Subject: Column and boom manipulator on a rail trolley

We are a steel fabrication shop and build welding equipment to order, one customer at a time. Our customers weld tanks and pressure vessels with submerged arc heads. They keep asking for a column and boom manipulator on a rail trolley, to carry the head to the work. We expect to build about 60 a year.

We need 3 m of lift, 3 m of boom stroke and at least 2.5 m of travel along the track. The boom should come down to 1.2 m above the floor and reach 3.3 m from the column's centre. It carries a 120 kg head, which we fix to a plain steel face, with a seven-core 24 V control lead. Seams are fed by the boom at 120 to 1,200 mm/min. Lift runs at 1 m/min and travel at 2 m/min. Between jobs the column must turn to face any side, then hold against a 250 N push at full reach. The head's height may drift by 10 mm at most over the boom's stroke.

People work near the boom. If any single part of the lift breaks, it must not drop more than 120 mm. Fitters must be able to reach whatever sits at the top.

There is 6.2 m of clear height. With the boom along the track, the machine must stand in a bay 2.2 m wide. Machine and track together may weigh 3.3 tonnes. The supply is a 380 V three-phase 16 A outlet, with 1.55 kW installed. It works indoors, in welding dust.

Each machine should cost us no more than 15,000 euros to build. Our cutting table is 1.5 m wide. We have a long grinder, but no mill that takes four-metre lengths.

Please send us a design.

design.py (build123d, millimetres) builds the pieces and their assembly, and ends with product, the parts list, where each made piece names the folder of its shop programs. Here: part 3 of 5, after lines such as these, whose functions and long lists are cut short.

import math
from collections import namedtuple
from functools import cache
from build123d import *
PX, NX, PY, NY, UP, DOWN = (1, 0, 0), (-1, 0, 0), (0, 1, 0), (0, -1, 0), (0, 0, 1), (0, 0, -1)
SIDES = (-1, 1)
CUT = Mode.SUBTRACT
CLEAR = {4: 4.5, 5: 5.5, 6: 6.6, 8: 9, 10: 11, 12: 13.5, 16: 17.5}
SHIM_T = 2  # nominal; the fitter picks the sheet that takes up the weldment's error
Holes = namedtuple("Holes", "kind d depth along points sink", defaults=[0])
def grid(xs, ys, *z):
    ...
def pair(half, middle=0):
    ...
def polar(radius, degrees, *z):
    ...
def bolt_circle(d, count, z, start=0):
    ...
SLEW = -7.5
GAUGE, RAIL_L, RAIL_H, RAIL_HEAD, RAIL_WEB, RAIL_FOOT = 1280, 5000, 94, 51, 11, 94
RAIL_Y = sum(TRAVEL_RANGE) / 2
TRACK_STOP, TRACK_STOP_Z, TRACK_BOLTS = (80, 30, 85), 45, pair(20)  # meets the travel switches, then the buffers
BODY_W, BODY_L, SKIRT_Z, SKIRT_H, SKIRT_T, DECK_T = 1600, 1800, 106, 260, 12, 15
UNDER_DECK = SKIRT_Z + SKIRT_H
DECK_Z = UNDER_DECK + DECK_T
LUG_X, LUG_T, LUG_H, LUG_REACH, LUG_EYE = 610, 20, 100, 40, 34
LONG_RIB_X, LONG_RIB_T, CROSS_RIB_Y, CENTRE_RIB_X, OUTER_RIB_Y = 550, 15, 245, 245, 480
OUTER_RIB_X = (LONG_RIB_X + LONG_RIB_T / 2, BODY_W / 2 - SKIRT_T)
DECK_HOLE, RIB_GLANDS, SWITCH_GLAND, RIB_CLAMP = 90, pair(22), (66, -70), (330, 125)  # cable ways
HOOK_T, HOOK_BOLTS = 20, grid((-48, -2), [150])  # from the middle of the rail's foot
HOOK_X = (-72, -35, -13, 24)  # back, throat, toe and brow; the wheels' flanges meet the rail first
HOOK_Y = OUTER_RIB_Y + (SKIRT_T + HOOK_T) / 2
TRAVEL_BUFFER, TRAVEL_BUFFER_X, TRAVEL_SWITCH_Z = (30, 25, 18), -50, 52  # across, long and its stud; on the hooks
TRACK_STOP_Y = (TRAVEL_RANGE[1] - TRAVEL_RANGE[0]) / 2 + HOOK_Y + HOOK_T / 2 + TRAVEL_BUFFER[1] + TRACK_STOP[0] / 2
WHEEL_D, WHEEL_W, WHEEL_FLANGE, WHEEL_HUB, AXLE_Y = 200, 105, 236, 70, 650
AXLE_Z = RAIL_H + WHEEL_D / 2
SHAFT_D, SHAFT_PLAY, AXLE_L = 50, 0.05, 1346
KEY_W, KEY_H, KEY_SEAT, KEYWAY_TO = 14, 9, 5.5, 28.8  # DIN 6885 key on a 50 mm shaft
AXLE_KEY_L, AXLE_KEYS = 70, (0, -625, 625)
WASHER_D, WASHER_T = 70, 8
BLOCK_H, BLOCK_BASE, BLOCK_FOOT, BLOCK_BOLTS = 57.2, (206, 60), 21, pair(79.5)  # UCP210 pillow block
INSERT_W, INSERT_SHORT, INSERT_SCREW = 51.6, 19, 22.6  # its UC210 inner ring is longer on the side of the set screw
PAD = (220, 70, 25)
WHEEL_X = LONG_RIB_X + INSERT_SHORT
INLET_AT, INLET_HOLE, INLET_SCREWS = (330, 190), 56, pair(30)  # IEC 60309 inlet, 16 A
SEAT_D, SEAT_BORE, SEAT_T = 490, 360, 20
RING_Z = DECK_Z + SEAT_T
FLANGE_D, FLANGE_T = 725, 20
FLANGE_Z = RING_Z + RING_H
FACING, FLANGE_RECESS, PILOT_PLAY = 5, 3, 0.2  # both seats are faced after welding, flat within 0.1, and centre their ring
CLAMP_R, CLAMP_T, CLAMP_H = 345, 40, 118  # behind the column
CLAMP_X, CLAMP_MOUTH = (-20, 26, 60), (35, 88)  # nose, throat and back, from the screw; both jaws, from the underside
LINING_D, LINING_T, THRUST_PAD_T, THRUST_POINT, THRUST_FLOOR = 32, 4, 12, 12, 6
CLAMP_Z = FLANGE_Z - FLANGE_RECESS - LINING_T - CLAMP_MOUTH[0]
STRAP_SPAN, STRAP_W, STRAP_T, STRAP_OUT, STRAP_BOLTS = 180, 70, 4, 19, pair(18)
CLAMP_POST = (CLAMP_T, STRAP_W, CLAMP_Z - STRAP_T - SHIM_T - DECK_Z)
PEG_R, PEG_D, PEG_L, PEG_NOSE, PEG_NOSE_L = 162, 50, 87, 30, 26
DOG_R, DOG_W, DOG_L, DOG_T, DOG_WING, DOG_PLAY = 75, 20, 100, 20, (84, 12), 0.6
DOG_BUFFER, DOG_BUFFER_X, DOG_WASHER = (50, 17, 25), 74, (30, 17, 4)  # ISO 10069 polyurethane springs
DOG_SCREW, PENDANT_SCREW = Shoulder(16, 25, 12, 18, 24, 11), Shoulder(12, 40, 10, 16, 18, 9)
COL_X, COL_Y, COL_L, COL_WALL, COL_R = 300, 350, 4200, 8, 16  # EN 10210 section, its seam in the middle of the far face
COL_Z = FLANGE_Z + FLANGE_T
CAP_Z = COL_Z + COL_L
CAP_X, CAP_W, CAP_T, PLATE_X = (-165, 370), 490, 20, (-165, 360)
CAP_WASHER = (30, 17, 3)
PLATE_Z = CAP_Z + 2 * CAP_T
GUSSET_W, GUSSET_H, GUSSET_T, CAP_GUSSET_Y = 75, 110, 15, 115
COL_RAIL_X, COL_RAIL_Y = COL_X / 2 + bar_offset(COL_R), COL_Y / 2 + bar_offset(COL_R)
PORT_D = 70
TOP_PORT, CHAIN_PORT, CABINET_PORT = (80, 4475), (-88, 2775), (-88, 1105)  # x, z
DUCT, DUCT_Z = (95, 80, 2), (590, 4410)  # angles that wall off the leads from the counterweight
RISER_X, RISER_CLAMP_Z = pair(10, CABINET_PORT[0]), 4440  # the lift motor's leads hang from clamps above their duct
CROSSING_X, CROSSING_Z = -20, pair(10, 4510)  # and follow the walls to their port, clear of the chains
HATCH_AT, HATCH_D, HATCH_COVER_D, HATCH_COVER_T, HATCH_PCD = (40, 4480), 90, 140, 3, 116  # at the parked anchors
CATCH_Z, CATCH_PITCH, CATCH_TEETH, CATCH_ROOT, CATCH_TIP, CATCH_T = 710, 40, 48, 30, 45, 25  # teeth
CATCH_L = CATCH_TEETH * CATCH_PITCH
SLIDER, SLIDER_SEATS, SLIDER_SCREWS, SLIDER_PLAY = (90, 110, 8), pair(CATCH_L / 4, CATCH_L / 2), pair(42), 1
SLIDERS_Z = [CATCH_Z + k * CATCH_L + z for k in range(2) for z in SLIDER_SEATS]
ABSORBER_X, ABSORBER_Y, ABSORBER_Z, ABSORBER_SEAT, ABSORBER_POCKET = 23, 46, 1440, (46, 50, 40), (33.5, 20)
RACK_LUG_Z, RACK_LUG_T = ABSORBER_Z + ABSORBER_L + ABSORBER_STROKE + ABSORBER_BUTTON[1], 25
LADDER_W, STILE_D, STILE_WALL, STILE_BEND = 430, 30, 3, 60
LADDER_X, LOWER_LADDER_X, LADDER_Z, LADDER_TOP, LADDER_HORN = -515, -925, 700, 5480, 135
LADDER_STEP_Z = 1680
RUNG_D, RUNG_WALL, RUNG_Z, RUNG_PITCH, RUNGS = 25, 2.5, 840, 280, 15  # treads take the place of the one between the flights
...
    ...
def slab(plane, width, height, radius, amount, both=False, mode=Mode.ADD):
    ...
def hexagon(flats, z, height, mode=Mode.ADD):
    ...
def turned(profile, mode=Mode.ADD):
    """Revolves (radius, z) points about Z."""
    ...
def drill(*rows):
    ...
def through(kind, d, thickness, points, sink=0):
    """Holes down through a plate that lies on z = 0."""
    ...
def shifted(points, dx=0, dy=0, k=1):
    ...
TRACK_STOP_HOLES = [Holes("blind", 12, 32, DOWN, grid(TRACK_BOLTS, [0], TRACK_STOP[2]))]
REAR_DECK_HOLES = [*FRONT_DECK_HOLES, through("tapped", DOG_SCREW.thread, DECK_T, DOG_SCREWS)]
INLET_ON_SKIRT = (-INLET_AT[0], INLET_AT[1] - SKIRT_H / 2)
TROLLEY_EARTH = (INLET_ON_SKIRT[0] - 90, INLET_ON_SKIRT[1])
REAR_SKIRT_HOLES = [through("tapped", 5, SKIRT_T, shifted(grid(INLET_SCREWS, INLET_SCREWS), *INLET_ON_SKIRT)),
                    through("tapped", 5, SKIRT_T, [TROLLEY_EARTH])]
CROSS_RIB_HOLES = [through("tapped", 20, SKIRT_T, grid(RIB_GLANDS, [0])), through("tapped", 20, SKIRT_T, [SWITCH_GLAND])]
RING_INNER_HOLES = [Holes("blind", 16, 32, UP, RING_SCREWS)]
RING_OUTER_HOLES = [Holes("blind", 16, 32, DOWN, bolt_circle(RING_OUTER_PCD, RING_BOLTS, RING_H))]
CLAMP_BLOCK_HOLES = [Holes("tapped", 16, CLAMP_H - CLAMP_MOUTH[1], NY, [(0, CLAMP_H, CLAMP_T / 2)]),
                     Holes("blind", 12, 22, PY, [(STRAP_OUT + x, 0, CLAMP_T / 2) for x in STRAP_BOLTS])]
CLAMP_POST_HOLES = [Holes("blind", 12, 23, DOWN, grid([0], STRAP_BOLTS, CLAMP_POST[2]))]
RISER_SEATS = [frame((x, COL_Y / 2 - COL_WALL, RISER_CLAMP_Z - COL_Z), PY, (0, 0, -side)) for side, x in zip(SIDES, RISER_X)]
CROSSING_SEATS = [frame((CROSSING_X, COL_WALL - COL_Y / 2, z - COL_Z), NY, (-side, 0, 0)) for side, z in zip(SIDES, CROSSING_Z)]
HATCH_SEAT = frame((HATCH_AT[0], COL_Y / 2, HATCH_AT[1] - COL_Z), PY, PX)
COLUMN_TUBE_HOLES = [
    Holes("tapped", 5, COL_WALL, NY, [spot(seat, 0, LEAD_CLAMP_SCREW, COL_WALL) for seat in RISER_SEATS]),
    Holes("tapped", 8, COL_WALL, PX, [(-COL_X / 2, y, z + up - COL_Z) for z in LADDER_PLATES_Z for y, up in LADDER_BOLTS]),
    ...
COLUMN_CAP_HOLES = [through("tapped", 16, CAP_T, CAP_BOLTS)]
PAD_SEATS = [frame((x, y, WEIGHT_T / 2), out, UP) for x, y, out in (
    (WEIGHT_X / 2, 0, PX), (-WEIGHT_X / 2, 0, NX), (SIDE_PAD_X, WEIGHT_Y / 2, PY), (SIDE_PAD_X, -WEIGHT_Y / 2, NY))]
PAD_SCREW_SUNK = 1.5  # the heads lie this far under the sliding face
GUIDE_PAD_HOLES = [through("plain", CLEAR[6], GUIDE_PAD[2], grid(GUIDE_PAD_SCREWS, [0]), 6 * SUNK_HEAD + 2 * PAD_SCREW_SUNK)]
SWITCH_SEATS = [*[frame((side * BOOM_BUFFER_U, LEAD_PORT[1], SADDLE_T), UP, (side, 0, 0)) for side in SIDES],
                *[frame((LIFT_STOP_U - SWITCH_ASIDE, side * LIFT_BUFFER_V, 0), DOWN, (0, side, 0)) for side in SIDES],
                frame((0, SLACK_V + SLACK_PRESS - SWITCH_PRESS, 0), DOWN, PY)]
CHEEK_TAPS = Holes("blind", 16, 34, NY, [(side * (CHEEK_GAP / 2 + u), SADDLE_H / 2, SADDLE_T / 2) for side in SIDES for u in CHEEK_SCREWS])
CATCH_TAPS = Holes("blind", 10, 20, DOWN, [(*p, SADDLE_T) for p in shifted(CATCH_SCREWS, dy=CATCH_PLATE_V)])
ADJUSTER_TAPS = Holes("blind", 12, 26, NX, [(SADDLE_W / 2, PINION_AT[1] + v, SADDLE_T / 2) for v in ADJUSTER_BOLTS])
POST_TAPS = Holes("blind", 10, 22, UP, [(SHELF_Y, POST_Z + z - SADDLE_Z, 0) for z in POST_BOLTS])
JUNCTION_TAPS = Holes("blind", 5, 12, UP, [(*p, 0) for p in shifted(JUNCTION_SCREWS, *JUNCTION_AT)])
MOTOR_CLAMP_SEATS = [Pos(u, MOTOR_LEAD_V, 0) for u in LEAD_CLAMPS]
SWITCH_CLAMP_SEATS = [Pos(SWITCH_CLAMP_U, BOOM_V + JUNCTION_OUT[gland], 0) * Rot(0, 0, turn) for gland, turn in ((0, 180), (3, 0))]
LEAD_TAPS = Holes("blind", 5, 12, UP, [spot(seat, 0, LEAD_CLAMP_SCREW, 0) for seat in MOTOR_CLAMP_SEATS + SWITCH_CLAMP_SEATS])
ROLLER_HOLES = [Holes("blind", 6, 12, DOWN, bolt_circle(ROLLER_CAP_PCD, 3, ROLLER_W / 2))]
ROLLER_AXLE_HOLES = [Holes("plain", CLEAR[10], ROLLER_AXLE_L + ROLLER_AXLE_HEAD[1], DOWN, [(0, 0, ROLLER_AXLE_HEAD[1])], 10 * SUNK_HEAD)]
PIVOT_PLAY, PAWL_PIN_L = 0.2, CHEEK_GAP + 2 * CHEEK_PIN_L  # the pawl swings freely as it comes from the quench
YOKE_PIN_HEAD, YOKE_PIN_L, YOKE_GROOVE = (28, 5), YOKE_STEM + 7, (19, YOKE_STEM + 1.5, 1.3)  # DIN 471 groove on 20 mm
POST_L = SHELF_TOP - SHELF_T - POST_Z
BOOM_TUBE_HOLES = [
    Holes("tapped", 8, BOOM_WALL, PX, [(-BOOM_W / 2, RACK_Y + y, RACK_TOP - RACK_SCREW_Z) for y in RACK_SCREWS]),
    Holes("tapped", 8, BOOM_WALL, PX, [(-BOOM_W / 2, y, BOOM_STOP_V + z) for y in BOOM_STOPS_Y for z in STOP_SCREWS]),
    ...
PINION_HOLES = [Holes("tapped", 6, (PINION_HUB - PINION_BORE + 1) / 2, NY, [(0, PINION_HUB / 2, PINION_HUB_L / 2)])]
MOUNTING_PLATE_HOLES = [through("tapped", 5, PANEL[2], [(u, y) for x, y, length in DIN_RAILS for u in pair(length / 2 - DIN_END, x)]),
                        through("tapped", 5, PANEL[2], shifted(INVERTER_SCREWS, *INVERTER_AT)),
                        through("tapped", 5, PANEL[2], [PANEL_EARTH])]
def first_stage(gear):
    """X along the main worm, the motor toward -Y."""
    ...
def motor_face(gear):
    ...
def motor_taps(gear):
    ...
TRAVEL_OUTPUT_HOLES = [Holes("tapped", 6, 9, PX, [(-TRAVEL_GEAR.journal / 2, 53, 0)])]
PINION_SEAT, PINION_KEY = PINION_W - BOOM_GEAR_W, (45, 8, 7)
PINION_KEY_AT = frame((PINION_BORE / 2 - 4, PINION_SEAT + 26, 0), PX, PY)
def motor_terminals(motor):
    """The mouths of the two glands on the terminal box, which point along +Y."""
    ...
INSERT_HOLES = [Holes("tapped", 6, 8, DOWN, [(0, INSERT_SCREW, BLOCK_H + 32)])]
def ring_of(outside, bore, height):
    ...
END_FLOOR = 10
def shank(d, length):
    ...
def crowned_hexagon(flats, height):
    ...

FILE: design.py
@cache
def make_shoulder_screw(size):
    with BuildPart() as screw:
        shank(size.thread, size.thread_l)
        rods(size.d, size.length, UP)
        rods(size.head, size.head_h, UP, (0, 0, size.length))
        hexagon(size.d / 2, size.length + size.head_h, -5, CUT)
    return screw.part


@cache
def make_nut(d, flats, height):
    with BuildPart() as nut:
        crowned_hexagon(flats, height)
        rods(d, height, UP, mode=CUT)
    return nut.part


# ================================================================ Bought electrics
@cache
def make_grommet(hole, wall):
    r = hole / 2
    with BuildPart() as grommet:
        turned([(r - 3, 2), (r + 4, 2), (r + 4, 0), (r, 0), (r, -wall), (r + 1.5, -wall), (r, -wall - 2), (r - 3, -wall - 2)])
    return grommet.part


@cache
def make_cable_gland():
    with BuildPart() as gland:
        crowned_hexagon(24, 6)
        turned([(0, -10), (10, -10), (10, 6), (11.5, 6), (11.5, 20), (8, 25), (0, 25)])
        rods(13.2, 35, UP, (0, 0, -10), mode=CUT)
    return gland.part


@cache
def make_cable_clamp(d):
    r = d / 2 + 3
    with BuildPart() as clamp:
        block(pair(7), (LEAD_CLAMP_SCREW - 7, r), (0, -4))
        block(pair(7), pair(r), (0, JUNCTION_OUT_W))
        rods(2 * r, 14, PX, (-7, 0, JUNCTION_OUT_W))
        rods(d, 14, PX, (-7, 0, JUNCTION_OUT_W), mode=CUT)
        rods(CLEAR[5], 4, DOWN, (0, LEAD_CLAMP_SCREW, 0), mode=CUT)
    return clamp.part


EARTH_WASHER_T, EARTH_LUG_T, EARTH_LUG_END, END_LOCK_T = 0.6, 0.8, (20, 0, 3), 2


@cache
def make_earth_lug():
    with BuildPart() as lug:
        rods(10, EARTH_LUG_T, UP)
        block((0, 12), pair(2), (0, EARTH_LUG_T))
        rods(5.6, 11, NX, EARTH_LUG_END)
        rods(5.3, EARTH_LUG_T, UP, mode=CUT)
    return lug.part


@cache
def make_washer(outside, bore, thickness):
    return ring_of(outside, bore, thickness)


@cache
def make_limit_switch():
    # The buffer's face is at x = 0
    with BuildPart() as switch:
        slab(Plane((25 - SWITCH_L, 0, 0)), 50, 40, 3, SWITCH_T)
        rods(14, 15, PX, (-23, 0, SWITCH_T / 2))
        rods(SWITCH_PLUNGER + 0.1, 16 + SWITCH_PRESS, NX, (-8, 0, SWITCH_T / 2), mode=CUT)
        rods(11.1, 3 + SWITCH_PRESS, NX, (-21, 0, SWITCH_T / 2), mode=CUT)
        drill(through("plain", CLEAR[4], SWITCH_T, SWITCH_SCREWS))
    return switch.part


@cache
def make_switch_plunger():
    with BuildPart() as plunger:
        rods(SWITCH_PLUNGER, 24 + SWITCH_PRESS, NX, (SWITCH_PRESS, 0, SWITCH_T / 2))
        rods(11, 3, NX, (-21, 0, SWITCH_T / 2))
    return plunger.part


GLAND_L, JUNCTION_OUT_W, JUNCTION_IN_W = 16, -16, -48


@cache
def make_junction_box():
    width, height, depth = JUNCTION
    with BuildPart() as box:
        slab(Plane.XY, width, height, 8, 12 - depth)
        slab(Plane.XY.offset(12 - depth), width + 2, height + 2, 9, -12)
        slab(Plane.XY, width, height + 40, 8, -4)
        slab(Plane.XY.offset(-4), width - 6, height - 6, 5, 7 - depth, mode=CUT)
        block(pair(20), pair(60), (-4, -40))  # terminals
        rods(17, GLAND_L, PX, *[(width / 2, v, JUNCTION_OUT_W) for v in JUNCTION_OUT])
        rods(20, GLAND_L, PY, *[(u, height / 2, JUNCTION_IN_W) for u in JUNCTION_IN])
        rods(CLEAR[5], 4, DOWN, *[(*p, 0) for p in JUNCTION_SCREWS], mode=CUT)
    return box.part


def panel_connector(flange, shell, length, back, screws, screw, contacts):
    with BuildPart() as connector:
        slab(Plane.XY, flange, flange, 6, 4)
        rods(shell, length, UP)
        rods(back, 30, DOWN)
        rods(shell - 6, length, UP, (0, 0, 8), mode=CUT)
        rods(shell / 12, length - 14, UP, *bolt_circle(shell / 2.4, contacts, 8))
        block(pair(2), (shell / 2 - 6, shell / 2 - 2), (8, length))  # key
        drill(through("plain", CLEAR[screw], 4, grid(screws, screws)))
    return connector.part


@cache
def make_supply_inlet():
    return panel_connector(75, 62, 48, INLET_HOLE - 2, INLET_SCREWS, 5, 4)


@cache
def make_head_socket():
    return panel_connector(48, 36, 24, SOCKET_HOLE - 2, SOCKET_SCREWS, 4, 7)


CABINET_ENTRY = (CABINET_AT[0] - CABINET_PORT[0], CABINET_PORT[1] - CABINET_AT[1])
PENDANT_GLAND = (140, 100)  # x and depth, in the floor
CABINET_HOLES = [Holes("tapped", 6, PANEL_Z - 3, DOWN, [(*p, PANEL_Z) for p in PANEL_SCREWS]),
                 Holes("tapped", PENDANT_SCREW.thread, 18, NX, [(CABINET[0] / 2, *PENDANT_HOOK)])]
DOOR_EARTH_HOLES = [Holes("tapped", 5, EARTH_BOSS - 1, UP, [(*DOOR_EARTH, DOOR_DEPTH - CABINET_WALL - EARTH_BOSS)])]
HINGE_PIN = 6


@cache
def make_cabinet():
    width, height, depth = CABINET
    with BuildPart() as cabinet:
        slab(Plane.XY, width, height, 4, depth)
        slab(Plane.XY.offset(CABINET_WALL), width - 2 * CABINET_WALL, height - 2 * CABINET_WALL, 2, depth - 2 * CABINET_WALL, mode=CUT)
        slab(Plane.XY.offset(depth), width - 44, height - 44, 4, -CABINET_WALL, mode=CUT)
        rods(14, PANEL_Z, UP, *[(*p, 0) for p in PANEL_SCREWS])
        knuckle, length = KNUCKLE
        for y in HINGES_Y:  # lift-off hinges, each with a heel that ends the door's swing
            hinge = (HINGE_X, y, depth + HINGE_Z)
            with BuildSketch(Plane(hinge, x_dir=PX, z_dir=NY)):
                Polygon((0, 0), (-8, -2), (-8, -16), polar(14, 90 - DOOR_SWING), align=None)
            extrude(amount=length, both=True)
            rods(knuckle + 0.6, length, PY, hinge, mode=CUT)
            rods(knuckle, length, NY, hinge)
            rods(HINGE_PIN, length - 2, PY, hinge)
        rods(22, 18, NX, (width / 2, *PENDANT_HOOK))
        gland = (PENDANT_GLAND[0], -height / 2 - GLAND_L, PENDANT_GLAND[1])
        rods(24, GLAND_L + 6, PY, gland)
        rods(12, GLAND_L + 6, PY, gland, mode=CUT)
        rods(60, CABINET_WALL, UP, (*COLUMN_EARTH, 0), mode=CUT)
        drill(*CABINET_HOLES, through("plain", CLEAR[8], CABINET_WALL, CABINET_BOLTS),
              through("plain", PORT_D + 12, CABINET_WALL, [CABINET_ENTRY]))
    return cabinet.part


@cache
def make_cabinet_door():
    width, height, _ = CABINET
    knuckle, length = KNUCKLE
    with BuildPart() as door:
        slab(Plane.XY, width, height, 4, DOOR_DEPTH)
        slab(Plane.XY, width - 2 * CABINET_WALL, height - 2 * CABINET_WALL, 2, DOOR_DEPTH - CABINET_WALL, mode=CUT)
        for y in HINGES_Y:
            block((width / 2 - 1, HINGE_X), (y, y + length), (0, 6))
            block((width / 2 + 2, HINGE_X), (y, y + length), (HINGE_Z, 0))
            rods(knuckle, length, PY, (HINGE_X, y, HINGE_Z))
            rods(HINGE_PIN + 0.2, length, PY, (HINGE_X, y, HINGE_Z), mode=CUT)
        rods(12, EARTH_BOSS, UP, *DOOR_EARTH_HOLES[0].points)
        rods(22, DOOR_DEPTH + CABINET_WALL, DOWN, (LOCK_X, 0, DOOR_DEPTH))  # the lock's barrel
        rods(16.1, DOOR_DEPTH + CABINET_WALL, DOWN, (LOCK_X, 0, DOOR_DEPTH), mode=CUT)
        drill(*DOOR_EARTH_HOLES, through("plain", 22.3, DOOR_DEPTH, DOOR_HOLES.values()))  # IEC 60947-5-1 holes
    return door.part


@cache
def make_door_lock():
    # A quarter turn of the square key swings the cam behind the cabinet's rim
    cam = -CABINET_WALL - 0.05
    with BuildPart() as lock:
        turned([(0, cam), (8, cam), (8, DOOR_DEPTH), (14, DOOR_DEPTH), (13, DOOR_DEPTH + 5), (0, DOOR_DEPTH + 5)])
        slab(Plane((-10, 0, cam)), 40, 20, 8, -4)
        block(pair(4), pair(4), (DOOR_DEPTH - 3, DOOR_DEPTH + 5), CUT)
    return lock.part


@cache
def make_din_rail(length):
    with BuildPart() as rail:
        with BuildSketch(Plane.YZ):
            Polygon((0, 0), (13.5, 0), (13.5, DIN_H - 1), (17.5, DIN_H - 1), (17.5, DIN_H), (12.5, DIN_H), (12.5, 1), (0, 1), align=None)
            mirror(about=Plane.YZ)
        extrude(amount=length / 2, both=True)
        drill(through("plain", CLEAR[5], 1, grid(pair(length / 2 - DIN_END), [0])))
    return rail.part


Device = namedtuple("Device", "rail x width height depth poles")
DEVICES = {
    "Breaker": Device(0, 72, 54, 82, 70, 3), "Main contactor": Device(0, 20, 45, 78, 86, 4), "Phase relay": Device(0, -17, 23, 82, 80, 2),
    "Control supply": Device(0, -64, 66, 90, 90, 5), "Lift contactor": Device(1, 50, 90, 78, 86, 8),
    "Travel contactor": Device(1, -50, 90, 78, 86, 8), "Load monitor": Device(3, 0, 45, 78, 86, 4),
    "Earth terminals": Device(2, -120, 52, 48, 42, 10), "Control strip": Device(2, -35, 110, 64, 56, 21),
    "Terminal strip": Device(2, 66, 73, 48, 42, 14), "Supply terminals": Device(2, 128, 24, 48, 42, 3),
}
DEVICE_RAILS = ("DIN rail-1", "DIN rail-2", "Terminal rail-1", "Monitor rail-1")


@cache
def make_rail_device(device):
    half, top = device.width / 2, device.height / 2
    with BuildPart() as case:
        block(pair(half), pair(top), (-4, 0.65 * device.depth))
        block(pair(half), pair(top / 2), (0, device.depth))
        with BuildSketch(Plane.YZ):  # the foot that snaps over the rail
            Polygon((0, 0), (0, -4), (18, -4), (17, -1.05), (17.55, -1.05), (17.55, 0), align=None)
            mirror(about=Plane.YZ)
        extrude(amount=half, both=True, mode=CUT)
        screws = [(k + 0.5) * device.width / device.poles - half for k in range(device.poles)]
        rods(5, 5, DOWN, *grid(screws, pair(0.76 * top), 0.65 * device.depth), mode=CUT)
    return case.part


@cache
def make_inverter():
    width, height, depth = INVERTER
    with BuildPart() as inverter:
        slab(Plane.XY, width, height, 5, depth)
        slab(Plane.XY, width, height + 30, 5, 4)
        slab(Plane((0, 45, depth)), 46, 22, 3, -1.5, mode=CUT)  # display and keys
        rods(10, 2, UP, *grid((-18, 0, 18), [15], depth))
        drill(through("plain", CLEAR[5], 4, INVERTER_SCREWS))
    return inverter.part


BUTTON_BACK = 45


@cache
def make_push_button():
    with BuildPart() as button:
        turned([(0, -BUTTON_BACK), (10, -BUTTON_BACK), (10, -16), (11, -16), (11, 0), (14.5, 0), (14.5, 10), (11, 10), (11, 13), (0, 13)])
    return button.part


@cache
def make_stop_button():
    with BuildPart() as button:
        add(make_push_button())
        turned([(0, 13), (9, 13), (9, 20), (20, 20), (20, 28), (14, 33), (0, 34)])
    return button.part


@cache
def make_isolator():
    with BuildPart() as isolator:
        add(make_push_button())
        rods(60, 12, UP)
        slab(Plane((14, 0, 12)), 76, 16, 6, 18)
    return isolator.part


PENDANT = (70, 300, 50)
PENDANT_EYE = 40  # from the hook down to the case
PENDANT_KEYS = [-PENDANT_EYE - 35 - 38 * k for k in range(7)]


@cache
def make_pendant():
    width, height, depth = PENDANT
    with BuildPart() as pendant:
        slab(Plane((0, -PENDANT_EYE - height / 2, 0)), width, height, 18, depth)
        fillet(pendant.edges().group_by(Axis.Z)[-1], 8)
        slab(Plane((0, -18, depth / 2)), 36, 66, 14, 6, both=True)
        rods(20, depth, UP, (0, -12, 0), mode=CUT)  # keyhole
        slab(Plane((0, -6, 0)), PENDANT_SCREW.d + 0.4, PENDANT_SCREW.d + 12, PENDANT_SCREW.d / 2, depth, mode=CUT)
        rods(34, 18, UP, (0, PENDANT_KEYS[0], depth))  # emergency stop, two rows of buttons and the speed knob
        rods(22, 6, UP, *grid(pair(14), PENDANT_KEYS[1:-1], depth))
        rods(20, 16, UP, (0, PENDANT_KEYS[-1], depth))
        rods(22, 30, NY, (0, -PENDANT_EYE - height, depth / 2))
    return pendant.part


# ================================================================ Where the copies stand
COLUMN = Rot(0, 0, SLEW)
TUBE = COLUMN * Pos(0, 0, COL_Z)
SADDLE = COLUMN * frame((SADDLE_X, 0, SADDLE_Z), PX, PY)
BOOM = COLUMN * Pos(BOOM_X, BOOM_Y, BOOM_Z)
BOX = COLUMN * frame((CABINET_AT[0], COL_Y / 2, CABINET_AT[1]), PY, NX)
SPROCKETS = COLUMN * Pos(LIFT_X, 0, LIFT_Z)
PLUNGER = SADDLE * Pos(0, CATCH_PLATE_V + PLUNGER_V, SADDLE_T)
TURNED = [Rot(0, 0, 0), Rot(0, 0, 180)]
CORNERS = grid(SIDES, SIDES)
GEARS = {
    "Travel": (TRAVEL_GEAR, frame((0, AXLE_Y, AXLE_Z), DOWN, PY)),
    "Lift": (LIFT_GEAR, SPROCKETS * Pos(0, LIFT_GEAR_Y, 0)),
    "Boom": (BOOM_GEAR, SADDLE * frame((*PINION_AT, BOOM_GEAR_W), NX, NY)),
}
MOTOR_CLOCK = {"Travel": 0, "Lift": 0, "Boom": 180}  # where the terminal box points
Switch = namedtuple("Switch", "name on striker pressed", defaults=[0])
SWITCHES = [Switch("boom in limit", "saddle", "Boom stop-1"), Switch("boom out limit", "saddle", "Boom stop-2"),
            Switch("lift down limit", "saddle", "Lift stop-1"), Switch("lift up limit", "saddle", "Lift stop-2"),
            Switch("slack chain limit", "saddle", "Pawl-1", SLACK_PRESS),
            Switch("travel front limit", "trolley", "Track stop-3"), Switch("travel rear limit", "trolley", "Track stop-4")]

LOOP_FRAMES = {  # X along the first run, Y toward the second
    LIFT_LOOP: COLUMN * frame((LIFT_LOOP_X, -COL_Y / 2 - LINK_FOOT, LIFT_LOOP_Z), NX, DOWN),
    BOOM_LOOP: BOOM * frame((TRAY_X, BOOM_LOOP_Y - BOOM_Y, BOOM_H / 2 + TRAY_T + LINK_FOOT), NX, NY),
}


def centred(origin, z, x, thickness):
    """Places a plate by the middle of its thickness."""
    return frame(origin, z, x) * Pos(0, 0, -thickness / 2)


def upright(x, y, along, thickness=SKIRT_T):
    """Places a skirt or rib under the deck."""
    return centred((x, y, SKIRT_Z + SKIRT_H / 2), Vector(along).cross(Vector(UP)), along, thickness)


def screws(places, row, grip):
    """A screw for each hole of the row, its head grip above the mouth."""
    return [at * frame(point, -Vector(row.along)) * Pos(0, 0, grip) for at in places for point in row.points]


def headings(loop, shift=0):
    """Each link's angle when the bend has rolled shift links on; half way from link to link the bend is a little tighter."""
    bend = BEND_LINKS - 0.156 * (shift % 1 != 0)
    middle = loop.straight + shift + BEND_LINKS / 2 - 1
    return [180 * min(max((k - middle) / bend + 0.5, 0), 1) for k in range(loop.links)]


def link_places(loop):
    pin, places = Vector(), []
    for angle in headings(loop):
        places.append(LOOP_FRAMES[loop] * Pos(pin) * Rot(0, 0, angle))
        pin += Vector(polar(LINK_PITCH, angle))
    return places


LINKS = {loop: link_places(loop) for loop in LOOP_FRAMES}
AT = {}

# Track and trolley
AT["Floor rail"] = [Pos(x, RAIL_Y, 0) for x in pair(GAUGE / 2)]
AT["Track stop"] = [frame((i * (GAUGE / 2 - RAIL_WEB / 2 - TRACK_STOP[2]), RAIL_Y + j * TRACK_STOP_Y, TRACK_STOP_Z), (i, 0, 0), PY)
                    for i, j in CORNERS]
AT["Track bolt"] = screws(AT["Track stop"], TRACK_STOP_HOLES[0], RAIL_WEB)
AT["Rear deck"], AT["Front deck"] = ([turn * Pos(0, 0, UNDER_DECK)] for turn in TURNED)
AT["Front skirt"], AT["Rear skirt"] = ([turn * upright(0, (SKIRT_T - BODY_L) / 2, PX)] for turn in TURNED)
AT["Side skirt"] = [upright(x, 0, PY) for x in pair((BODY_W - SKIRT_T) / 2)]
AT["Long rib"] = [upright(x, 0, PY, LONG_RIB_T) for x in pair(LONG_RIB_X)]
AT["Cross rib"] = [upright(0, y, PX) for y in pair(CROSS_RIB_Y)]
AT["Centre rib"] = [upright(x, 0, PY) for x in pair(CENTRE_RIB_X)]
AT["Outer rib"] = [upright(i * sum(OUTER_RIB_X) / 2, j * OUTER_RIB_Y, (i, 0, 0)) for i, j in CORNERS]
AT["Drive pad"] = [Pos(0, AXLE_Y - TORQUE_ARM_L, UNDER_DECK - DRIVE_PAD[2])]
AT["Torque arm"] = [frame((0, AXLE_Y, TORQUE_ARM_Z), UP, PY)]
AT["Torque screw"] = [AT["Drive pad"][0] * frame(z=DOWN)]
AT["Torque ring"] = [AT["Torque screw"][0] * Pos(0, 0, z) for z in (0, TORQUE_RING[2] + TORQUE_ARM_T)]
AT["Torque washer"] = [AT["Torque ring"][1] * Pos(0, 0, TORQUE_RING[2])]
AT["Ring seat"] = [Pos(0, 0, DECK_Z)]
AT["Lifting lug"] = [centred((i * LUG_X, j * BODY_L / 2, DECK_Z), (j, 0, 0), (0, j, 0), LUG_T) for i, j in CORNERS]
AT["Rail hook"] = [centred((i * GAUGE / 2, j * HOOK_Y, 0), (0, -i, 0), (i, 0, 0), HOOK_T) for i, j in CORNERS]
AT["Hook bolt"] = [frame((i * (GAUGE / 2 + x), j * (HOOK_Y + HOOK_T / 2), z), (0, j, 0)) for i, j in CORNERS for x, z in HOOK_BOLTS]
AT["Travel buffer"] = [frame((i * (GAUGE / 2 + TRAVEL_BUFFER_X), j * (HOOK_Y + HOOK_T / 2), TRACK_STOP_Z), (0, j, 0)) for i, j in CORNERS]
TRAVEL_SWITCHES = [frame((GAUGE / 2 + HOOK_X[0], j * (HOOK_Y - SWITCH_SCREWS[0][0]), TRAVEL_SWITCH_Z), NX, (0, j, 0)) for j in SIDES]
AT["Rib clamp"] = [frame((LONG_RIB_X - LONG_RIB_T / 2, j * RIB_CLAMP[0], RIB_CLAMP[1]), PX, (0, 0, j)) for j in SIDES]
AT["Rib clamp screw"] = [at * frame((0, LEAD_CLAMP_SCREW, -4), DOWN) for at in AT["Rib clamp"]]
AT["Axle"] = [Pos(0, y, AXLE_Z) for y in pair(AXLE_Y)]
AT["Wheel key"] = [at * Pos(x, 0, SHAFT_D / 2 - KEY_SEAT) for at in AT["Axle"] for x in AXLE_KEYS[1:]]
AT["Drive key"] = [AT["Axle"][1] * Pos(AXLE_KEYS[0], 0, SHAFT_D / 2 - KEY_SEAT)]
AT["Wheel"] = [at * frame((side * WHEEL_X, 0, 0), (side, 0, 0), UP) for at in AT["Axle"] for side in SIDES]
AT["Pillow block"] = [*[at * frame((side * LONG_RIB_X, 0, BLOCK_H), DOWN, (0, -side, 0)) for at in AT["Axle"] for side in SIDES],
                      SPROCKETS * frame((0, OUTBOARD_Y, -BLOCK_H), UP, NX)]
AT["Bearing insert"] = AT["Pillow block"]
AT["Block shim"] = [AT["Pillow block"][4] * Pos(0, 0, -SHIM_T)]
AT["Bearing pad"] = [at * Pos(0, 0, -PAD[2]) for at in AT["Pillow block"][:4] + AT["Block shim"]]
AT["Block bolt"] = [at * Pos(x, 0, BLOCK_FOOT) for at in AT["Pillow block"] for x in BLOCK_BOLTS]
AT["Insert set screw"] = screws(AT["Pillow block"], INSERT_HOLES[0], 1 - SHAFT_PLAY / 2)
AT["End washer"] = [*[at * Pos(0, 0, WHEEL_W) for at in AT["Wheel"]], SPROCKETS * frame((0, SPROCKET_L + INSERT_W, 0), PY)]
AT["End lock washer"] = [at * Pos(0, 0, WASHER_T) for at in AT["End washer"]]
AT["End screw"] = [at * Pos(0, 0, END_LOCK_T) for at in AT["End lock washer"]]
AT["Supply inlet"] = [AT["Rear skirt"][0] * Pos(*INLET_ON_SKIRT, SKIRT_T)]
AT["Inlet screw"] = screws(AT["Rear skirt"], REAR_SKIRT_HOLES[0], 4)
AT["Cable gland"] = screws(AT["Cross rib"][1:], CROSS_RIB_HOLES[0], 0) + screws(AT["Cross rib"], CROSS_RIB_HOLES[1], 0)
AT["Deck grommet"] = [Pos(0, 0, DECK_Z)]

# Gear motors
for drive, (gear, at) in GEARS.items():
    AT[f"{drive} reducer"] = AT[f"{drive} output"] = [at]
    AT[f"{drive} worm"] = [at * first_stage(gear)]
    for part in ("input", "motor", "stator", "rotor", "brake"):
        AT[f"{drive} {part}"] = [at * motor_face(gear) * Rot(0, 0, MOTOR_CLOCK[drive])]
    AT[f"{drive} flange bolt"] = screws([at], motor_taps(gear), MOTOR_FLANGE_T)
    AT[f"{drive} foot bolt"] = [at * Pos(*p, (GEAR_FOOT_T - GEAR_H) * gear.k) for p in shifted(GEAR_FEET, k=gear.k)]
AT["Drive set screw"] = screws(AT["Travel output"], TRAVEL_OUTPUT_HOLES[0], 0.5 - SHAFT_PLAY / 2)

# Slew
AT["Slewing ring inner"], AT["Slewing ring outer"] = [Pos(0, 0, RING_Z)], [COLUMN * Pos(0, 0, RING_Z)]
AT["Ring screw"] = screws(AT["Slewing ring inner"], RING_INNER_HOLES[0], DECK_T + SEAT_T)
AT["Ring bolt"] = screws(AT["Slewing ring outer"], RING_OUTER_HOLES[0], FLANGE_T)
AT["Clamp post"] = [Pos(-STRAP_SPAN, CLAMP_R + STRAP_OUT, DECK_Z)]
AT["Clamp shim"] = [AT["Clamp post"][0] * Pos(0, 0, CLAMP_POST[2])]
AT["Clamp strap"] = [AT["Clamp shim"][0] * Pos(STRAP_SPAN / 2, 0, SHIM_T)]
AT["Clamp block"] = [centred((0, CLAMP_R, CLAMP_Z), PX, PY, CLAMP_T)]
AT["Clamp bolt"] = screws(AT["Clamp post"], CLAMP_POST_HOLES[0], STRAP_T + SHIM_T)
AT["Strap bolt"] = screws(AT["Clamp block"], CLAMP_BLOCK_HOLES[1], STRAP_T)
AT["Clamp lining"] = [Pos(0, CLAMP_R, z) for z in (CLAMP_Z + CLAMP_MOUTH[0], COL_Z)]
AT["Thrust pad"] = [Pos(0, CLAMP_R, COL_Z + LINING_T)]
AT["Clamp screw"] = [AT["Thrust pad"][0] * Pos(0, 0, THRUST_FLOOR)]
AT["Dog screw"] = screws(AT["Rear deck"], REAR_DECK_HOLES[1], 0)
AT["Dog washer"], AT["Dog buffer"] = AT["Dog screw"][:1], AT["Dog screw"][1:]
AT["Stop dog"] = [Pos(0, DOG_R, DECK_Z + DOG_WASHER[2])]
AT["Stop peg"] = [frame((0, -PEG_R, FLANGE_Z - FACING), DOWN)]

# Column and ladder
AT["Foot flange"], AT["Column tube"] = [COLUMN * Pos(0, 0, FLANGE_Z)], [TUBE]
AT["Column cap"], AT["Drive plate"] = [COLUMN * Pos(0, 0, CAP_Z)], [COLUMN * Pos(0, 0, CAP_Z + CAP_T)]
AT["Cap washer"] = screws(AT["Column cap"], COLUMN_CAP_HOLES[0], CAP_T)
AT["Cap bolt"] = [at * Pos(0, 0, CAP_WASHER[2]) for at in AT["Cap washer"]]
AT["Guide rail"] = [*[TUBE * frame((COL_RAIL_X, side * COL_RAIL_Y, 0), UP, (side, side, 0)) for side in SIDES],
                    *[BOOM * frame((BOOM_RAIL_X, -BOOM_L / 2, side * BOOM_RAIL_Z), PY, (-side, 0, side)) for side in SIDES]]
AT["Cable duct"] = [COLUMN * frame((DUCT[0] + COL_WALL - COL_X / 2, side * (COL_Y / 2 - COL_WALL - DUCT[1]), z), (0, 0, -side), NX)
                    for side, z in zip(SIDES, DUCT_Z)]
AT["Hatch cover"] = [TUBE * HATCH_SEAT]
AT["Hatch screw"] = screws([TUBE], COLUMN_TUBE_HOLES[8], HATCH_COVER_T)
AT["Gusset"] = [*[TUBE * Rot(0, 0, turn) * centred(((COL_Y if turn % 180 else COL_X) / 2, 0, 0), NY, PX, GUSSET_T)
                  for turn in range(0, 360, 90)],
                *[TUBE * centred((COL_X / 2, y, COL_L), PY, PX, GUSSET_T) for y in pair(CAP_GUSSET_Y)]]
AT["Catch rack"] = [COLUMN * centred((COL_X / 2, 0, CATCH_Z + k * CATCH_L), NY, PX, CATCH_T) for k in range(2)]
AT["Rack slider"] = [COLUMN * frame((COL_X / 2 + SLIDER_PLAY, 0, z), PX, UP) for z in SLIDERS_Z]
AT["Slider screw"] = screws([TUBE], COLUMN_TUBE_HOLES[7], 0)
AT["Rack lug"] = [COLUMN * centred((COL_X / 2, side * CATCH_T / 2, RACK_LUG_Z + RACK_LUG_T / 2), (0, 0, side), PX, RACK_LUG_T)
                  for side in SIDES]
AT["Shock absorber"] = AT["Absorber rod"] = [COLUMN * Pos(COL_X / 2 + ABSORBER_X, y, ABSORBER_Z) for y in pair(ABSORBER_Y)]
AT["Rack spring"] = [at * Pos(0, 0, ABSORBER_POCKET[1]) for at in AT["Shock absorber"]]
AT["Absorber seat"] = [at * Pos(0, 0, -ABSORBER_SEAT[2]) for at in AT["Rack spring"]]
AT["Lift stop"] = [COLUMN * frame((COL_X / 2, LIFT_STOP_U, z), PX, UP) for z in LIFT_STOPS_Z]
AT["Riser clamp"] = [TUBE * seat for seat in RISER_SEATS + CROSSING_SEATS]
AT["Riser screw"] = [at * frame((0, LEAD_CLAMP_SCREW, -4), DOWN) for at in AT["Riser clamp"]]
AT["Column grommet"] = screws([TUBE], COLUMN_TUBE_HOLES[3], 0) + screws([TUBE], COLUMN_TUBE_HOLES[4], 0)
AT["Ladder stile"] = [COLUMN * frame((0, y, 0), NY, PX) for y in pair(LADDER_W / 2)]
AT["Ladder rung"] = [COLUMN * frame((LADDER_X if z > LADDER_STEP_Z else LOWER_LADDER_X, -LADDER_W / 2, z), PY, UP)
                     for z in range(RUNG_Z, RUNG_Z + RUNGS * RUNG_PITCH, RUNG_PITCH) if z != LADDER_STEP_Z]
AT["Ladder tread"] = [*[Pos(-(BODY_W + TREAD[0]) / 2, 0, RUNG_Z - k * RUNG_PITCH - TREAD[2] / 2) for k in (2, 1)],
                      *[COLUMN * Pos(x, 0, LADDER_STEP_Z - TREAD[2] / 2) for x in pair(72, (LADDER_X + LOWER_LADDER_X) / 2)]]
AT["Step cheek"] = [centred((-(BODY_W + STEP_CHEEK[0]) / 2, y, STEP_CHEEK_Z), PY, PX, STEP_CHEEK[2])
                    for y in pair((TREAD[1] + STEP_CHEEK[2]) / 2)]
AT["Ladder stay"] = [COLUMN * frame((LADDER_X, y, z), PX, UP) for z in STAYS_Z for y in pair(LADDER_W / 2)]
AT["Ladder plate"] = [COLUMN * frame((-COL_X / 2, 0, z), NX, PY) for z in LADDER_PLATES_Z]
AT["Ladder plug"] = [at * frame((*STILE_PATH[-1], 0), PX) for at in AT["Ladder stile"]]
AT["Ladder bolt"] = screws([TUBE], COLUMN_TUBE_HOLES[1], LADDER_PLATE[2])

# Lift
AT["Pedestal"] = [SPROCKETS * Pos(0, OUTBOARD_Y, -GEAR_H)]
AT["Sprocket"] = [SPROCKETS * frame(z=(0, side, 0), x=PX) for side in SIDES]
AT["Sprocket key"] = [SPROCKETS * frame((SHAFT_D / 2 - KEY_SEAT, 0, 0), PX, PY)]
AT["Chain wrap"] = [SPROCKETS * frame((0, y, 0), NY, PX) for y in pair(CHAIN_Y)]
AT["Chain anchor"] = [COLUMN * Pos(x, y, z)
                      for x, z in ((OUTER_STRAND, PAWL_Z + YOKE_Z[3]), (INNER_STRAND, WEIGHT_TOP)) for y in pair(CHAIN_Y)]
AT["Anchor nut"] = AT["Chain anchor"]
AT["Chain end"] = [at * frame((0, 0, ANCHOR_EYE), NY, PX) for at in AT["Chain anchor"]]
AT["Weight end"] = [COLUMN * Pos(0, 0, z) for z in (WEIGHT_Z, WEIGHT_TOP - WEIGHT_T)]
AT["Weight block"] = [COLUMN * Pos(0, 0, WEIGHT_Z + k * WEIGHT_T) for k in range(1, WEIGHT_BLOCKS - 1)]
AT["Pad shim"] = [at * seat * Pos(0, 0, k * SHIM_T) for k in range(PAD_SHIMS) for at in AT["Weight end"] for seat in PAD_SEATS]
AT["Guide pad"] = [at * seat * Pos(0, 0, PAD_SHIMS * SHIM_T) for at in AT["Weight end"] for seat in PAD_SEATS]
AT["Pad screw"] = screws(AT["Guide pad"], GUIDE_PAD_HOLES[0], -PAD_SCREW_SUNK)

# Saddle
AT["Saddle plate"] = [SADDLE]
AT["Column roller pin"] = [SADDLE * frame((*p, 0), DOWN, PY) for p in COLUMN_PINS]
AT["Boom roller pin"] = [SADDLE * Pos(*p, SADDLE_T) for p in BOOM_PINS]
PINS = AT["Column roller pin"] + AT["Boom roller pin"]
AT["Pin washer"] = [at * frame((0, 0, -SADDLE_T), DOWN) for at in PINS]
AT["Pin nut"] = [at * Pos(0, 0, PIN_WASHER[2]) for at in AT["Pin washer"]]
AT["Pin lock nut"] = [at * Pos(0, 0, NUT_H) * Rot(0, 0, 30) for at in AT["Pin nut"]]
AT["Roller"] = [at * Pos(PIN_THROW, 0, out) for at, out in zip(PINS, [COLUMN_ROLLER_OUT] * 4 + [BOOM_ROLLER_OUT] * 4)]
AT["Bearing inner"] = AT["Bearing outer"] = [at * Pos(0, 0, z) for at in AT["Roller"] for z in (-BEARING_W, 0)]
AT["Roller axle"] = [at * Pos(0, 0, BEARING_W) for at in AT["Roller"][:4]]
AT["Axle screw"] = screws(AT["Roller axle"], ROLLER_AXLE_HOLES[0], 0)
AT["Roller circlip"] = [at * Pos(0, 0, BEARING_W + 0.05) for at in AT["Roller"][4:]]
AT["Roller cap"] = [at * Pos(0, 0, ROLLER_W / 2) for at in AT["Roller"]]
AT["Roller screw"] = screws(AT["Roller"], ROLLER_HOLES[0], ROLLER_CAP_T)
AT["Limit switch"] = [SADDLE * seat for seat in SWITCH_SEATS] + TRAVEL_SWITCHES
AT["Switch plunger"] = [at * Pos(-switch.pressed, 0, 0) for at, switch in zip(AT["Limit switch"], SWITCHES)]
AT["Switch screw"] = [at * Pos(*p, SWITCH_T) for at in AT["Limit switch"] for p in SWITCH_SCREWS]
AT["Buffer"] = [at * Pos(-BUFFER[0] / 2, 2 * side * SWITCH_ASIDE, 0) for at, side in zip(AT["Limit switch"], SIDES * 2)]
AT["Junction box"] = [SADDLE * Pos(*JUNCTION_AT, 0)]
AT["Junction screw"] = screws([SADDLE], JUNCTION_TAPS, 4)
AT["Saddle grommet"] = [SADDLE * Pos(*LEAD_PORT, SADDLE_T)]
AT["Nip guard"] = [SADDLE * Pos(*p, SADDLE_T) for p in shifted(NIP_GUARDS, *PINION_AT)]
AT["Cable clamp"], AT["Small cable clamp"] = ([SADDLE * seat for seat in seats] for seats in (MOTOR_CLAMP_SEATS, SWITCH_CLAMP_SEATS))
AT["Cable clamp screw"] = screws([SADDLE], LEAD_TAPS, 4)
AT["Pawl"] = [COLUMN * centred((PAWL_X, 0, PAWL_Z), NY, PX, PAWL_T)]
AT["Pawl pin"] = [COLUMN * centred((PAWL_X, 0, PAWL_Z), NY, PX, PAWL_PIN_L)]
AT["Pawl cheek"] = [COLUMN * frame((PAWL_X, side * CHEEK_GAP / 2, PAWL_Z - CHEEK_PIN_V), UP, (0, side, 0)) for side in SIDES]
AT["Cheek screw"] = screws([SADDLE], CHEEK_TAPS, CHEEK[2])
AT["Chain yoke"] = [COLUMN * centred((OUTER_STRAND, 0, PAWL_Z), PX, PY, YOKE_T)]
AT["Yoke pin"] = [COLUMN * centred((OUTER_STRAND, 0, PAWL_Z), PY, PX, YOKE_STEM)]
AT["Yoke circlip"] = [AT["Yoke pin"][0] * Pos(0, 0, YOKE_GROOVE[1] + 0.05)]
AT["Catch plate"] = [SADDLE * Pos(0, CATCH_PLATE_V, SADDLE_T)]
AT["Catch screw"] = screws([SADDLE], CATCH_TAPS, CATCH_PLATE[2])
AT["Plunger bush"] = AT["Plunger"] = [PLUNGER]
AT["Catch spring"] = [PLUNGER * Pos(0, 0, PLUNGER_L)]
AT["Adjuster plate"] = [GEARS["Boom"][1] * Pos(0, 0, -GEAR_H * BOOM_GEAR.k - ADJUSTER_T)]
AT["Adjuster washer"] = screws([SADDLE], ADJUSTER_TAPS, ADJUSTER_T)
AT["Adjuster bolt"] = screws([SADDLE], ADJUSTER_TAPS, ADJUSTER_T + ADJUSTER_WASHER[2])
AT["Pinion"] = [GEARS["Boom"][1] * frame((0, PINION_SEAT, 0), PY, PX)]
AT["Pinion key"] = [GEARS["Boom"][1] * PINION_KEY_AT]
AT["Pinion set screw"] = screws(AT["Pinion"], PINION_HOLES[0], 8 - (PINION_HUB - PINION_BORE + SHAFT_PLAY) / 2)
AT["Chain arm"] = [COLUMN * frame((0, ARM_Y, SHELF_TOP), PY, PX)]
AT["Chain shelf"] = [COLUMN * Pos(ARM_X[1], SHELF_Y, SHELF_TOP - SHELF_T)]
AT["Arm post"] = [COLUMN * frame((SADDLE_X, SHELF_Y, POST_Z + POST_L / 2), NX, UP)]
AT["Post bolt"] = screws([SADDLE], POST_TAPS, POST_T)

# Boom and drag chains
AT["Boom tube"] = [BOOM]
AT["Boom end plate"] = [BOOM * turn * frame((0, -BOOM_L / 2, 0), NY, PX) for turn in TURNED]
AT["Rack"] = [BOOM * frame((-(BOOM_W + FACE_W) / 2, RACK_Y, RACK_TOP), DOWN, PY)]
AT["Rack screw"] = screws([BOOM], BOOM_TUBE_HOLES[0], FACE_W)
AT["Boom stop"] = [BOOM * frame((-BOOM_W / 2, y, BOOM_STOP_V), NX, PY) for y in BOOM_STOPS_Y]
AT["Boom stop screw"] = screws([BOOM], BOOM_TUBE_HOLES[1], STOP_GRIP)
AT["Chain tray"] = [BOOM * Pos(TRAY_X, 0, BOOM_H / 2)]
AT["Tray screw"] = screws([BOOM], BOOM_TUBE_HOLES[2], TRAY_T)
AT["Head socket"] = [BOOM * frame((-BOOM_W / 2, SOCKET_Y, 0), NX, PY)]
AT["Socket screw"] = screws([BOOM], BOOM_TUBE_HOLES[4], 4)
AT["Boom grommet"] = screws([BOOM], BOOM_TUBE_HOLES[6], 0)
AT["Drag link"] = [at for places in LINKS.values() for at in places[1:-1]]
AT["Drag end"] = [at for places in LINKS.values() for at in (places[0], places[-1] * Rot(180, 0, 0))]
AT["Drag screw"] = [at * frame((LINK_PITCH / 2, END_FLOOR - LINK_FOOT, z), PY) for at in AT["Drag end"] for z in LINK_SCREWS]

# Cabinet
ON_PANEL = BOX * Pos(0, 0, PANEL_Z + PANEL[2])
DOOR = BOX * Pos(0, 0, CABINET[2])
ON_DOOR = {name: DOOR * Pos(*p, DOOR_DEPTH) for name, p in DOOR_HOLES.items()}
AT["Cabinet"], AT["Cabinet door"], AT["Mounting plate"] = [BOX], [DOOR], [BOX * Pos(0, 0, PANEL_Z)]
AT["Cabinet bolt"] = screws([TUBE], COLUMN_TUBE_HOLES[2], CABINET_WALL)
AT["Panel screw"] = screws([BOX], CABINET_HOLES[0], PANEL[2])
AT["Door lock"] = [DOOR * Pos(LOCK_X, 0, 0)]
ON_RAILS = [ON_PANEL * Pos(x, y, 0) for x, y, _ in DIN_RAILS]
AT["DIN rail"], AT["Terminal rail"], AT["Monitor rail"] = ON_RAILS[:2], ON_RAILS[2:3], ON_RAILS[3:]
AT["DIN screw"] = screws(AT["Mounting plate"], MOUNTING_PLATE_HOLES[0], 1)

AT["Inverter"] = [ON_PANEL * Pos(*INVERTER_AT, 0)]
AT["Inverter screw"] = screws(AT["Mounting plate"], MOUNTING_PLATE_HOLES[1], 4)
AT["Earth washer"] = [AT["Rear skirt"][0] * frame((*TROLLEY_EARTH, 0), DOWN, PX), ON_PANEL * frame((*PANEL_EARTH, 0), UP, NX),
                      BOX * frame((*COLUMN_EARTH, 0), UP, PY), DOOR * frame(DOOR_EARTH_HOLES[0].points[0], DOWN, PY)]
AT["Earth lug"] = [at * Pos(0, 0, EARTH_WASHER_T) for at in AT["Earth washer"]]
AT["Earth screw"] = [at * Pos(0, 0, EARTH_LUG_T) for at in AT["Earth lug"]]
for name, device in DEVICES.items():
    AT[name] = [ON_RAILS[device.rail] * Pos(device.x, 0, DIN_H)]
AT["Push button"] = [ON_DOOR[name] for name in ("reset", "up", "down")]
AT["Power lamp"], AT["Emergency stop"], AT["Isolator"] = [ON_DOOR["lamp"]], [ON_DOOR["stop"]], [ON_DOOR["isolator"]]
AT["Button nut"] = [at * frame((0, 0, -CABINET_WALL), DOWN) for at in ON_DOOR.values()]
AT["Pendant hook"] = AT["Pendant"] = [BOX * frame((CABINET[0] / 2, *PENDANT_HOOK), PX, DOWN)]
AT["Coil hook"] = screws([TUBE], COLUMN_TUBE_HOLES[9], 0)


# ================================================================ Cables
def routed(body, at, corners, radius):
    """Points along straight runs with round bends."""
    corners = [Vector(p) for p in corners]
    runs = [(b - a).normalized() for a, b in zip(corners, corners[1:])]
    points = [(corners[0], runs[0])]
    for corner, before, after in zip(corners[1:], runs, runs[1:]):
        back = radius * math.tan(math.radians(before.get_angle(after)) / 2)
        points += [(corner - before * back, before), (corner + after * back, after)]
    return [[body, spot(at, *p), way(at, tuple(run))] for p, run in [*points, (corners[-1], runs[-1])]]


def hanging(body, at, points, first, last):
    """Points along a lead that hangs free."""
    runs = [first, *[tuple((Vector(b) - Vector(a)).normalized()) for a, b in zip(points, points[2:])], last]
    return [[body, spot(at, *p), way(at, run)] for p, run in zip(points, runs)]


def backward(points):
    return [[body, p, tuple(-v for v in run)] for body, p, run in points[::-1]]


def cable(d, *parts, finish="black rubber"):
    return {"d": d, "finish": finish, "through": [point for part in parts for point in part]}


def link_bodies(loop):
    return ["column" if loop is LIFT_LOOP else "boom", *[f"{loop.name} {k}" for k in range(1, loop.links - 1)], "saddle"]


def in_drag_chain(loop, lane):
    return [[body, spot(at, LINK_PITCH / 2, 0, lane), way(at, PX)] for body, at in zip(link_bodies(loop), LINKS[loop])]


def from_cabinet(terminal, dx, dz, y, *onward):
    """From a terminal through the column's wall, into the duct in its corner."""
    x, z, front = CABINET_PORT[0] + dx, CABINET_PORT[1] + dz, COL_Y / 2 + 42
    across, up, _ = terminal_of(*terminal, -1)
    strip = (CABINET_AT[0] - across, front, CABINET_AT[1] + up)
    return routed("column", COLUMN, [strip, (x, front, z), (x, y, z), *onward], 40)


def down_through_ring(terminal, dx):
    x = CABINET_PORT[0] + dx
    return from_cabinet(terminal, dx, -16, 120, (x, 120, RING_Z + 45), (x / 2, 60, RING_Z + 40))


def up_to_saddle(terminal, dx):
    x, z, low = CABINET_PORT[0] + dx, CHAIN_PORT[1], COL_Z + 45
    chain_y, arm_y = -COL_Y / 2 - LINK_FOOT, ARM_Y + ARM_LEG / 2 - dx
    return [*from_cabinet(terminal, dx, 0, 100, (x, 100, low), (x, -110, low), (x, -110, z), (x, chain_y, z), (x, chain_y, LIFT_LOOP_Z)),
            *in_drag_chain(LIFT_LOOP, LIFT_LOOP_X - x),
            *routed("saddle", COLUMN,
                    [(x, ARM_Y - LINK_FOOT, SHELF_TOP - 10), (x, ARM_Y - LINK_FOOT, SHELF_TOP + 58), (x + 120, arm_y, SHELF_TOP + 8),
                                       (110, arm_y, SHELF_TOP + 8)], 38)]


def into_junction(u):
    x, y, top = SADDLE_X + JUNCTION_IN_W, JUNCTION_AT[0] + u, BOOM_Z + JUNCTION[1] / 2 + GLAND_L
    return routed("saddle", COLUMN, [(x, y - 90, SHELF_TOP + 8), (x, y, SHELF_TOP + 8), (x, y, top)], 60)


def from_junction(gland, *onward, radius=20):
    start = (JUNCTION_AT[0] + JUNCTION[0] / 2 + GLAND_L, BOOM_V + JUNCTION_OUT[gland], JUNCTION_OUT_W)
    return routed("saddle", SADDLE, [start, (onward[0], *start[1:]), *onward[1:]], radius)


def gland_of(drive, index, seen_from):
    return spot(seen_from.inverse() * AT[f"{drive} motor"][0], *motor_terminals(GEARS[drive][0].motor)[index])


def lift_lead(terminal, x, index, loop):
    """Up inside the column, through its clamps, out under the cap, and in a loose loop to the motor."""
    dx, (port_x, z), gland = x - CABINET_PORT[0], TOP_PORT, gland_of("Lift", index, COLUMN)
    clamp_y, high = COL_Y / 2 - COL_WALL + JUNCTION_OUT_W, CROSSING_Z[index]
    rise = [(-205 + dx, -165 + dx, CAP_Z - 250), (-205 + dx, -260, PLATE_Z + 60), (-160, gland[1] + 15, gland[2] - 25), gland]
    return [*from_cabinet(terminal, dx, 16, 120, (x, 120, RISER_CLAMP_Z - 500), (x, clamp_y, RISER_CLAMP_Z - 100),
                          (x, clamp_y, high), (x, -clamp_y, high), (CROSSING_X + 25, -clamp_y, high),
                          (port_x + dx, -clamp_y, z), (port_x + dx, -COL_Y / 2 - 18, z)),
            *hanging("column", COLUMN, [(port_x + dx, -COL_Y / 2 - 22, z), *loop, *rise], NY, PX)]


def travel_switch_lead(terminal, side, switch):
    """Down through the ring, out through a cross rib, and down the long rib to the hook."""
    (x, up), (y, _), clamp_x = SWITCH_GLAND, RIB_CLAMP, LONG_RIB_X - LONG_RIB_T / 2 + JUNCTION_OUT_W
    z, tail = SKIRT_Z + SKIRT_H / 2 + up, [spot(switch, -SWITCH_L - back, 0, SWITCH_T / 2) for back in (30, 0)]
    corners = [(0, 20, DECK_Z), (0, 20, z), (x, 120, z), (x, y, z), (clamp_x, y, z), (clamp_x, y, TRAVEL_SWITCH_Z)]
    return [*down_through_ring(terminal, 21 * side), *routed("trolley", Pos(), [(u, side * v, w) for u, v, w in corners] + tail, 20)]


def pendant_lead(d):
    """From the pendant to a hank on its hook under the cabinet, and up through the cabinet's floor."""
    (x, z), (width, height), (gland_x, gland_w) = COIL_HOOK, COIL, PENDANT_GLAND
    top, to_column, strip = z + (COIL_SCREW.d + d) / 2, COLUMN.inverse() * BOX, terminal_of("Control strip", 19, -1)
    tail = spot(to_column, CABINET[0] / 2 + PENDANT[2] / 2, PENDANT_HOOK[0] - PENDANT_EYE - PENDANT[1] - 30, PENDANT_HOOK[1])
    gland = spot(to_column, gland_x, -400, gland_w)
    turn = [(0, -height), (width / 2, -height / 2), (0, 0), (-width / 2, -height / 2)]
    hank = [(x + u, COL_Y / 2 + COIL_SCREW.length - 2 - k * (d + 1) / 4, top + v) for k, (u, v) in enumerate(turn * COIL_TURNS)]
    return [*hanging("column", COLUMN, [tail, (tail[0] + 60, tail[1], top - 240), *hank, (gland[0] + 90, 230, top - 230), gland], DOWN, UP),
            *routed("column", BOX, [(gland_x, -340, gland_w), (gland_x, -250, gland_w), (strip[0], -205, strip[2]), strip], 40)]


def terminal_of(name, pole, side):
    """A screw terminal in the cabinet, as x, y and depth."""
    if name == "Inverter":
        return INVERTER_AT[0] + 22 * (pole - 1), INVERTER_AT[1] - INVERTER[1] / 2, 60
    device = DEVICES[name]
    x, y, _ = DIN_RAILS[device.rail]
    return (x + device.x + ((pole + 0.5) / device.poles - 0.5) * device.width,
            y + side * device.height / 2, PANEL_Z + PANEL[2] + DIN_H + 18)


WIRE_LAYER, LOOM_LAYER, LOOM_X, LOOM_Y = 126, 170, (110, 145), (-215, 270)


def from_terminal(name, pole, side):
    x, y, depth = terminal_of(name, pole, side)
    return [(x, y, depth), (x, y + 20 * side, depth), (x, y + 20 * side, WIRE_LAYER)]


def door_wire(start, terminal, d, finish):
    """Up the door, then down beside the hinges in a loom that twists as the door opens."""
    (x, y, _), (rise, fall), (low, high) = start, LOOM_X, LOOM_Y
    on_door = [(*p, LOOM_LAYER) for p in ((x, y + 25), (rise, y + 25), (rise, high), (fall, high), (fall, high - 35))]
    in_cabinet = [(fall, low + 35, LOOM_LAYER), (fall, low, LOOM_LAYER), (fall, low, WIRE_LAYER), *from_terminal(*terminal)[::-1]]
    return cable(d, routed("door", BOX, [start, *on_door], 16), routed("column", BOX, in_cabinet, 16), finish=finish)


def panel_wire(start, end, finish):
    """A bundle of cores from a terminal, or from a device on the door, to a terminal."""
    if start in DOOR_HOLES:
        x, y = DOOR_HOLES[start]
        return door_wire((x, y + 10, LOOM_LAYER), end, 5, finish)
    return cable(5, routed("column", BOX, from_terminal(*start) + from_terminal(*end)[::-1], 16), finish=finish)
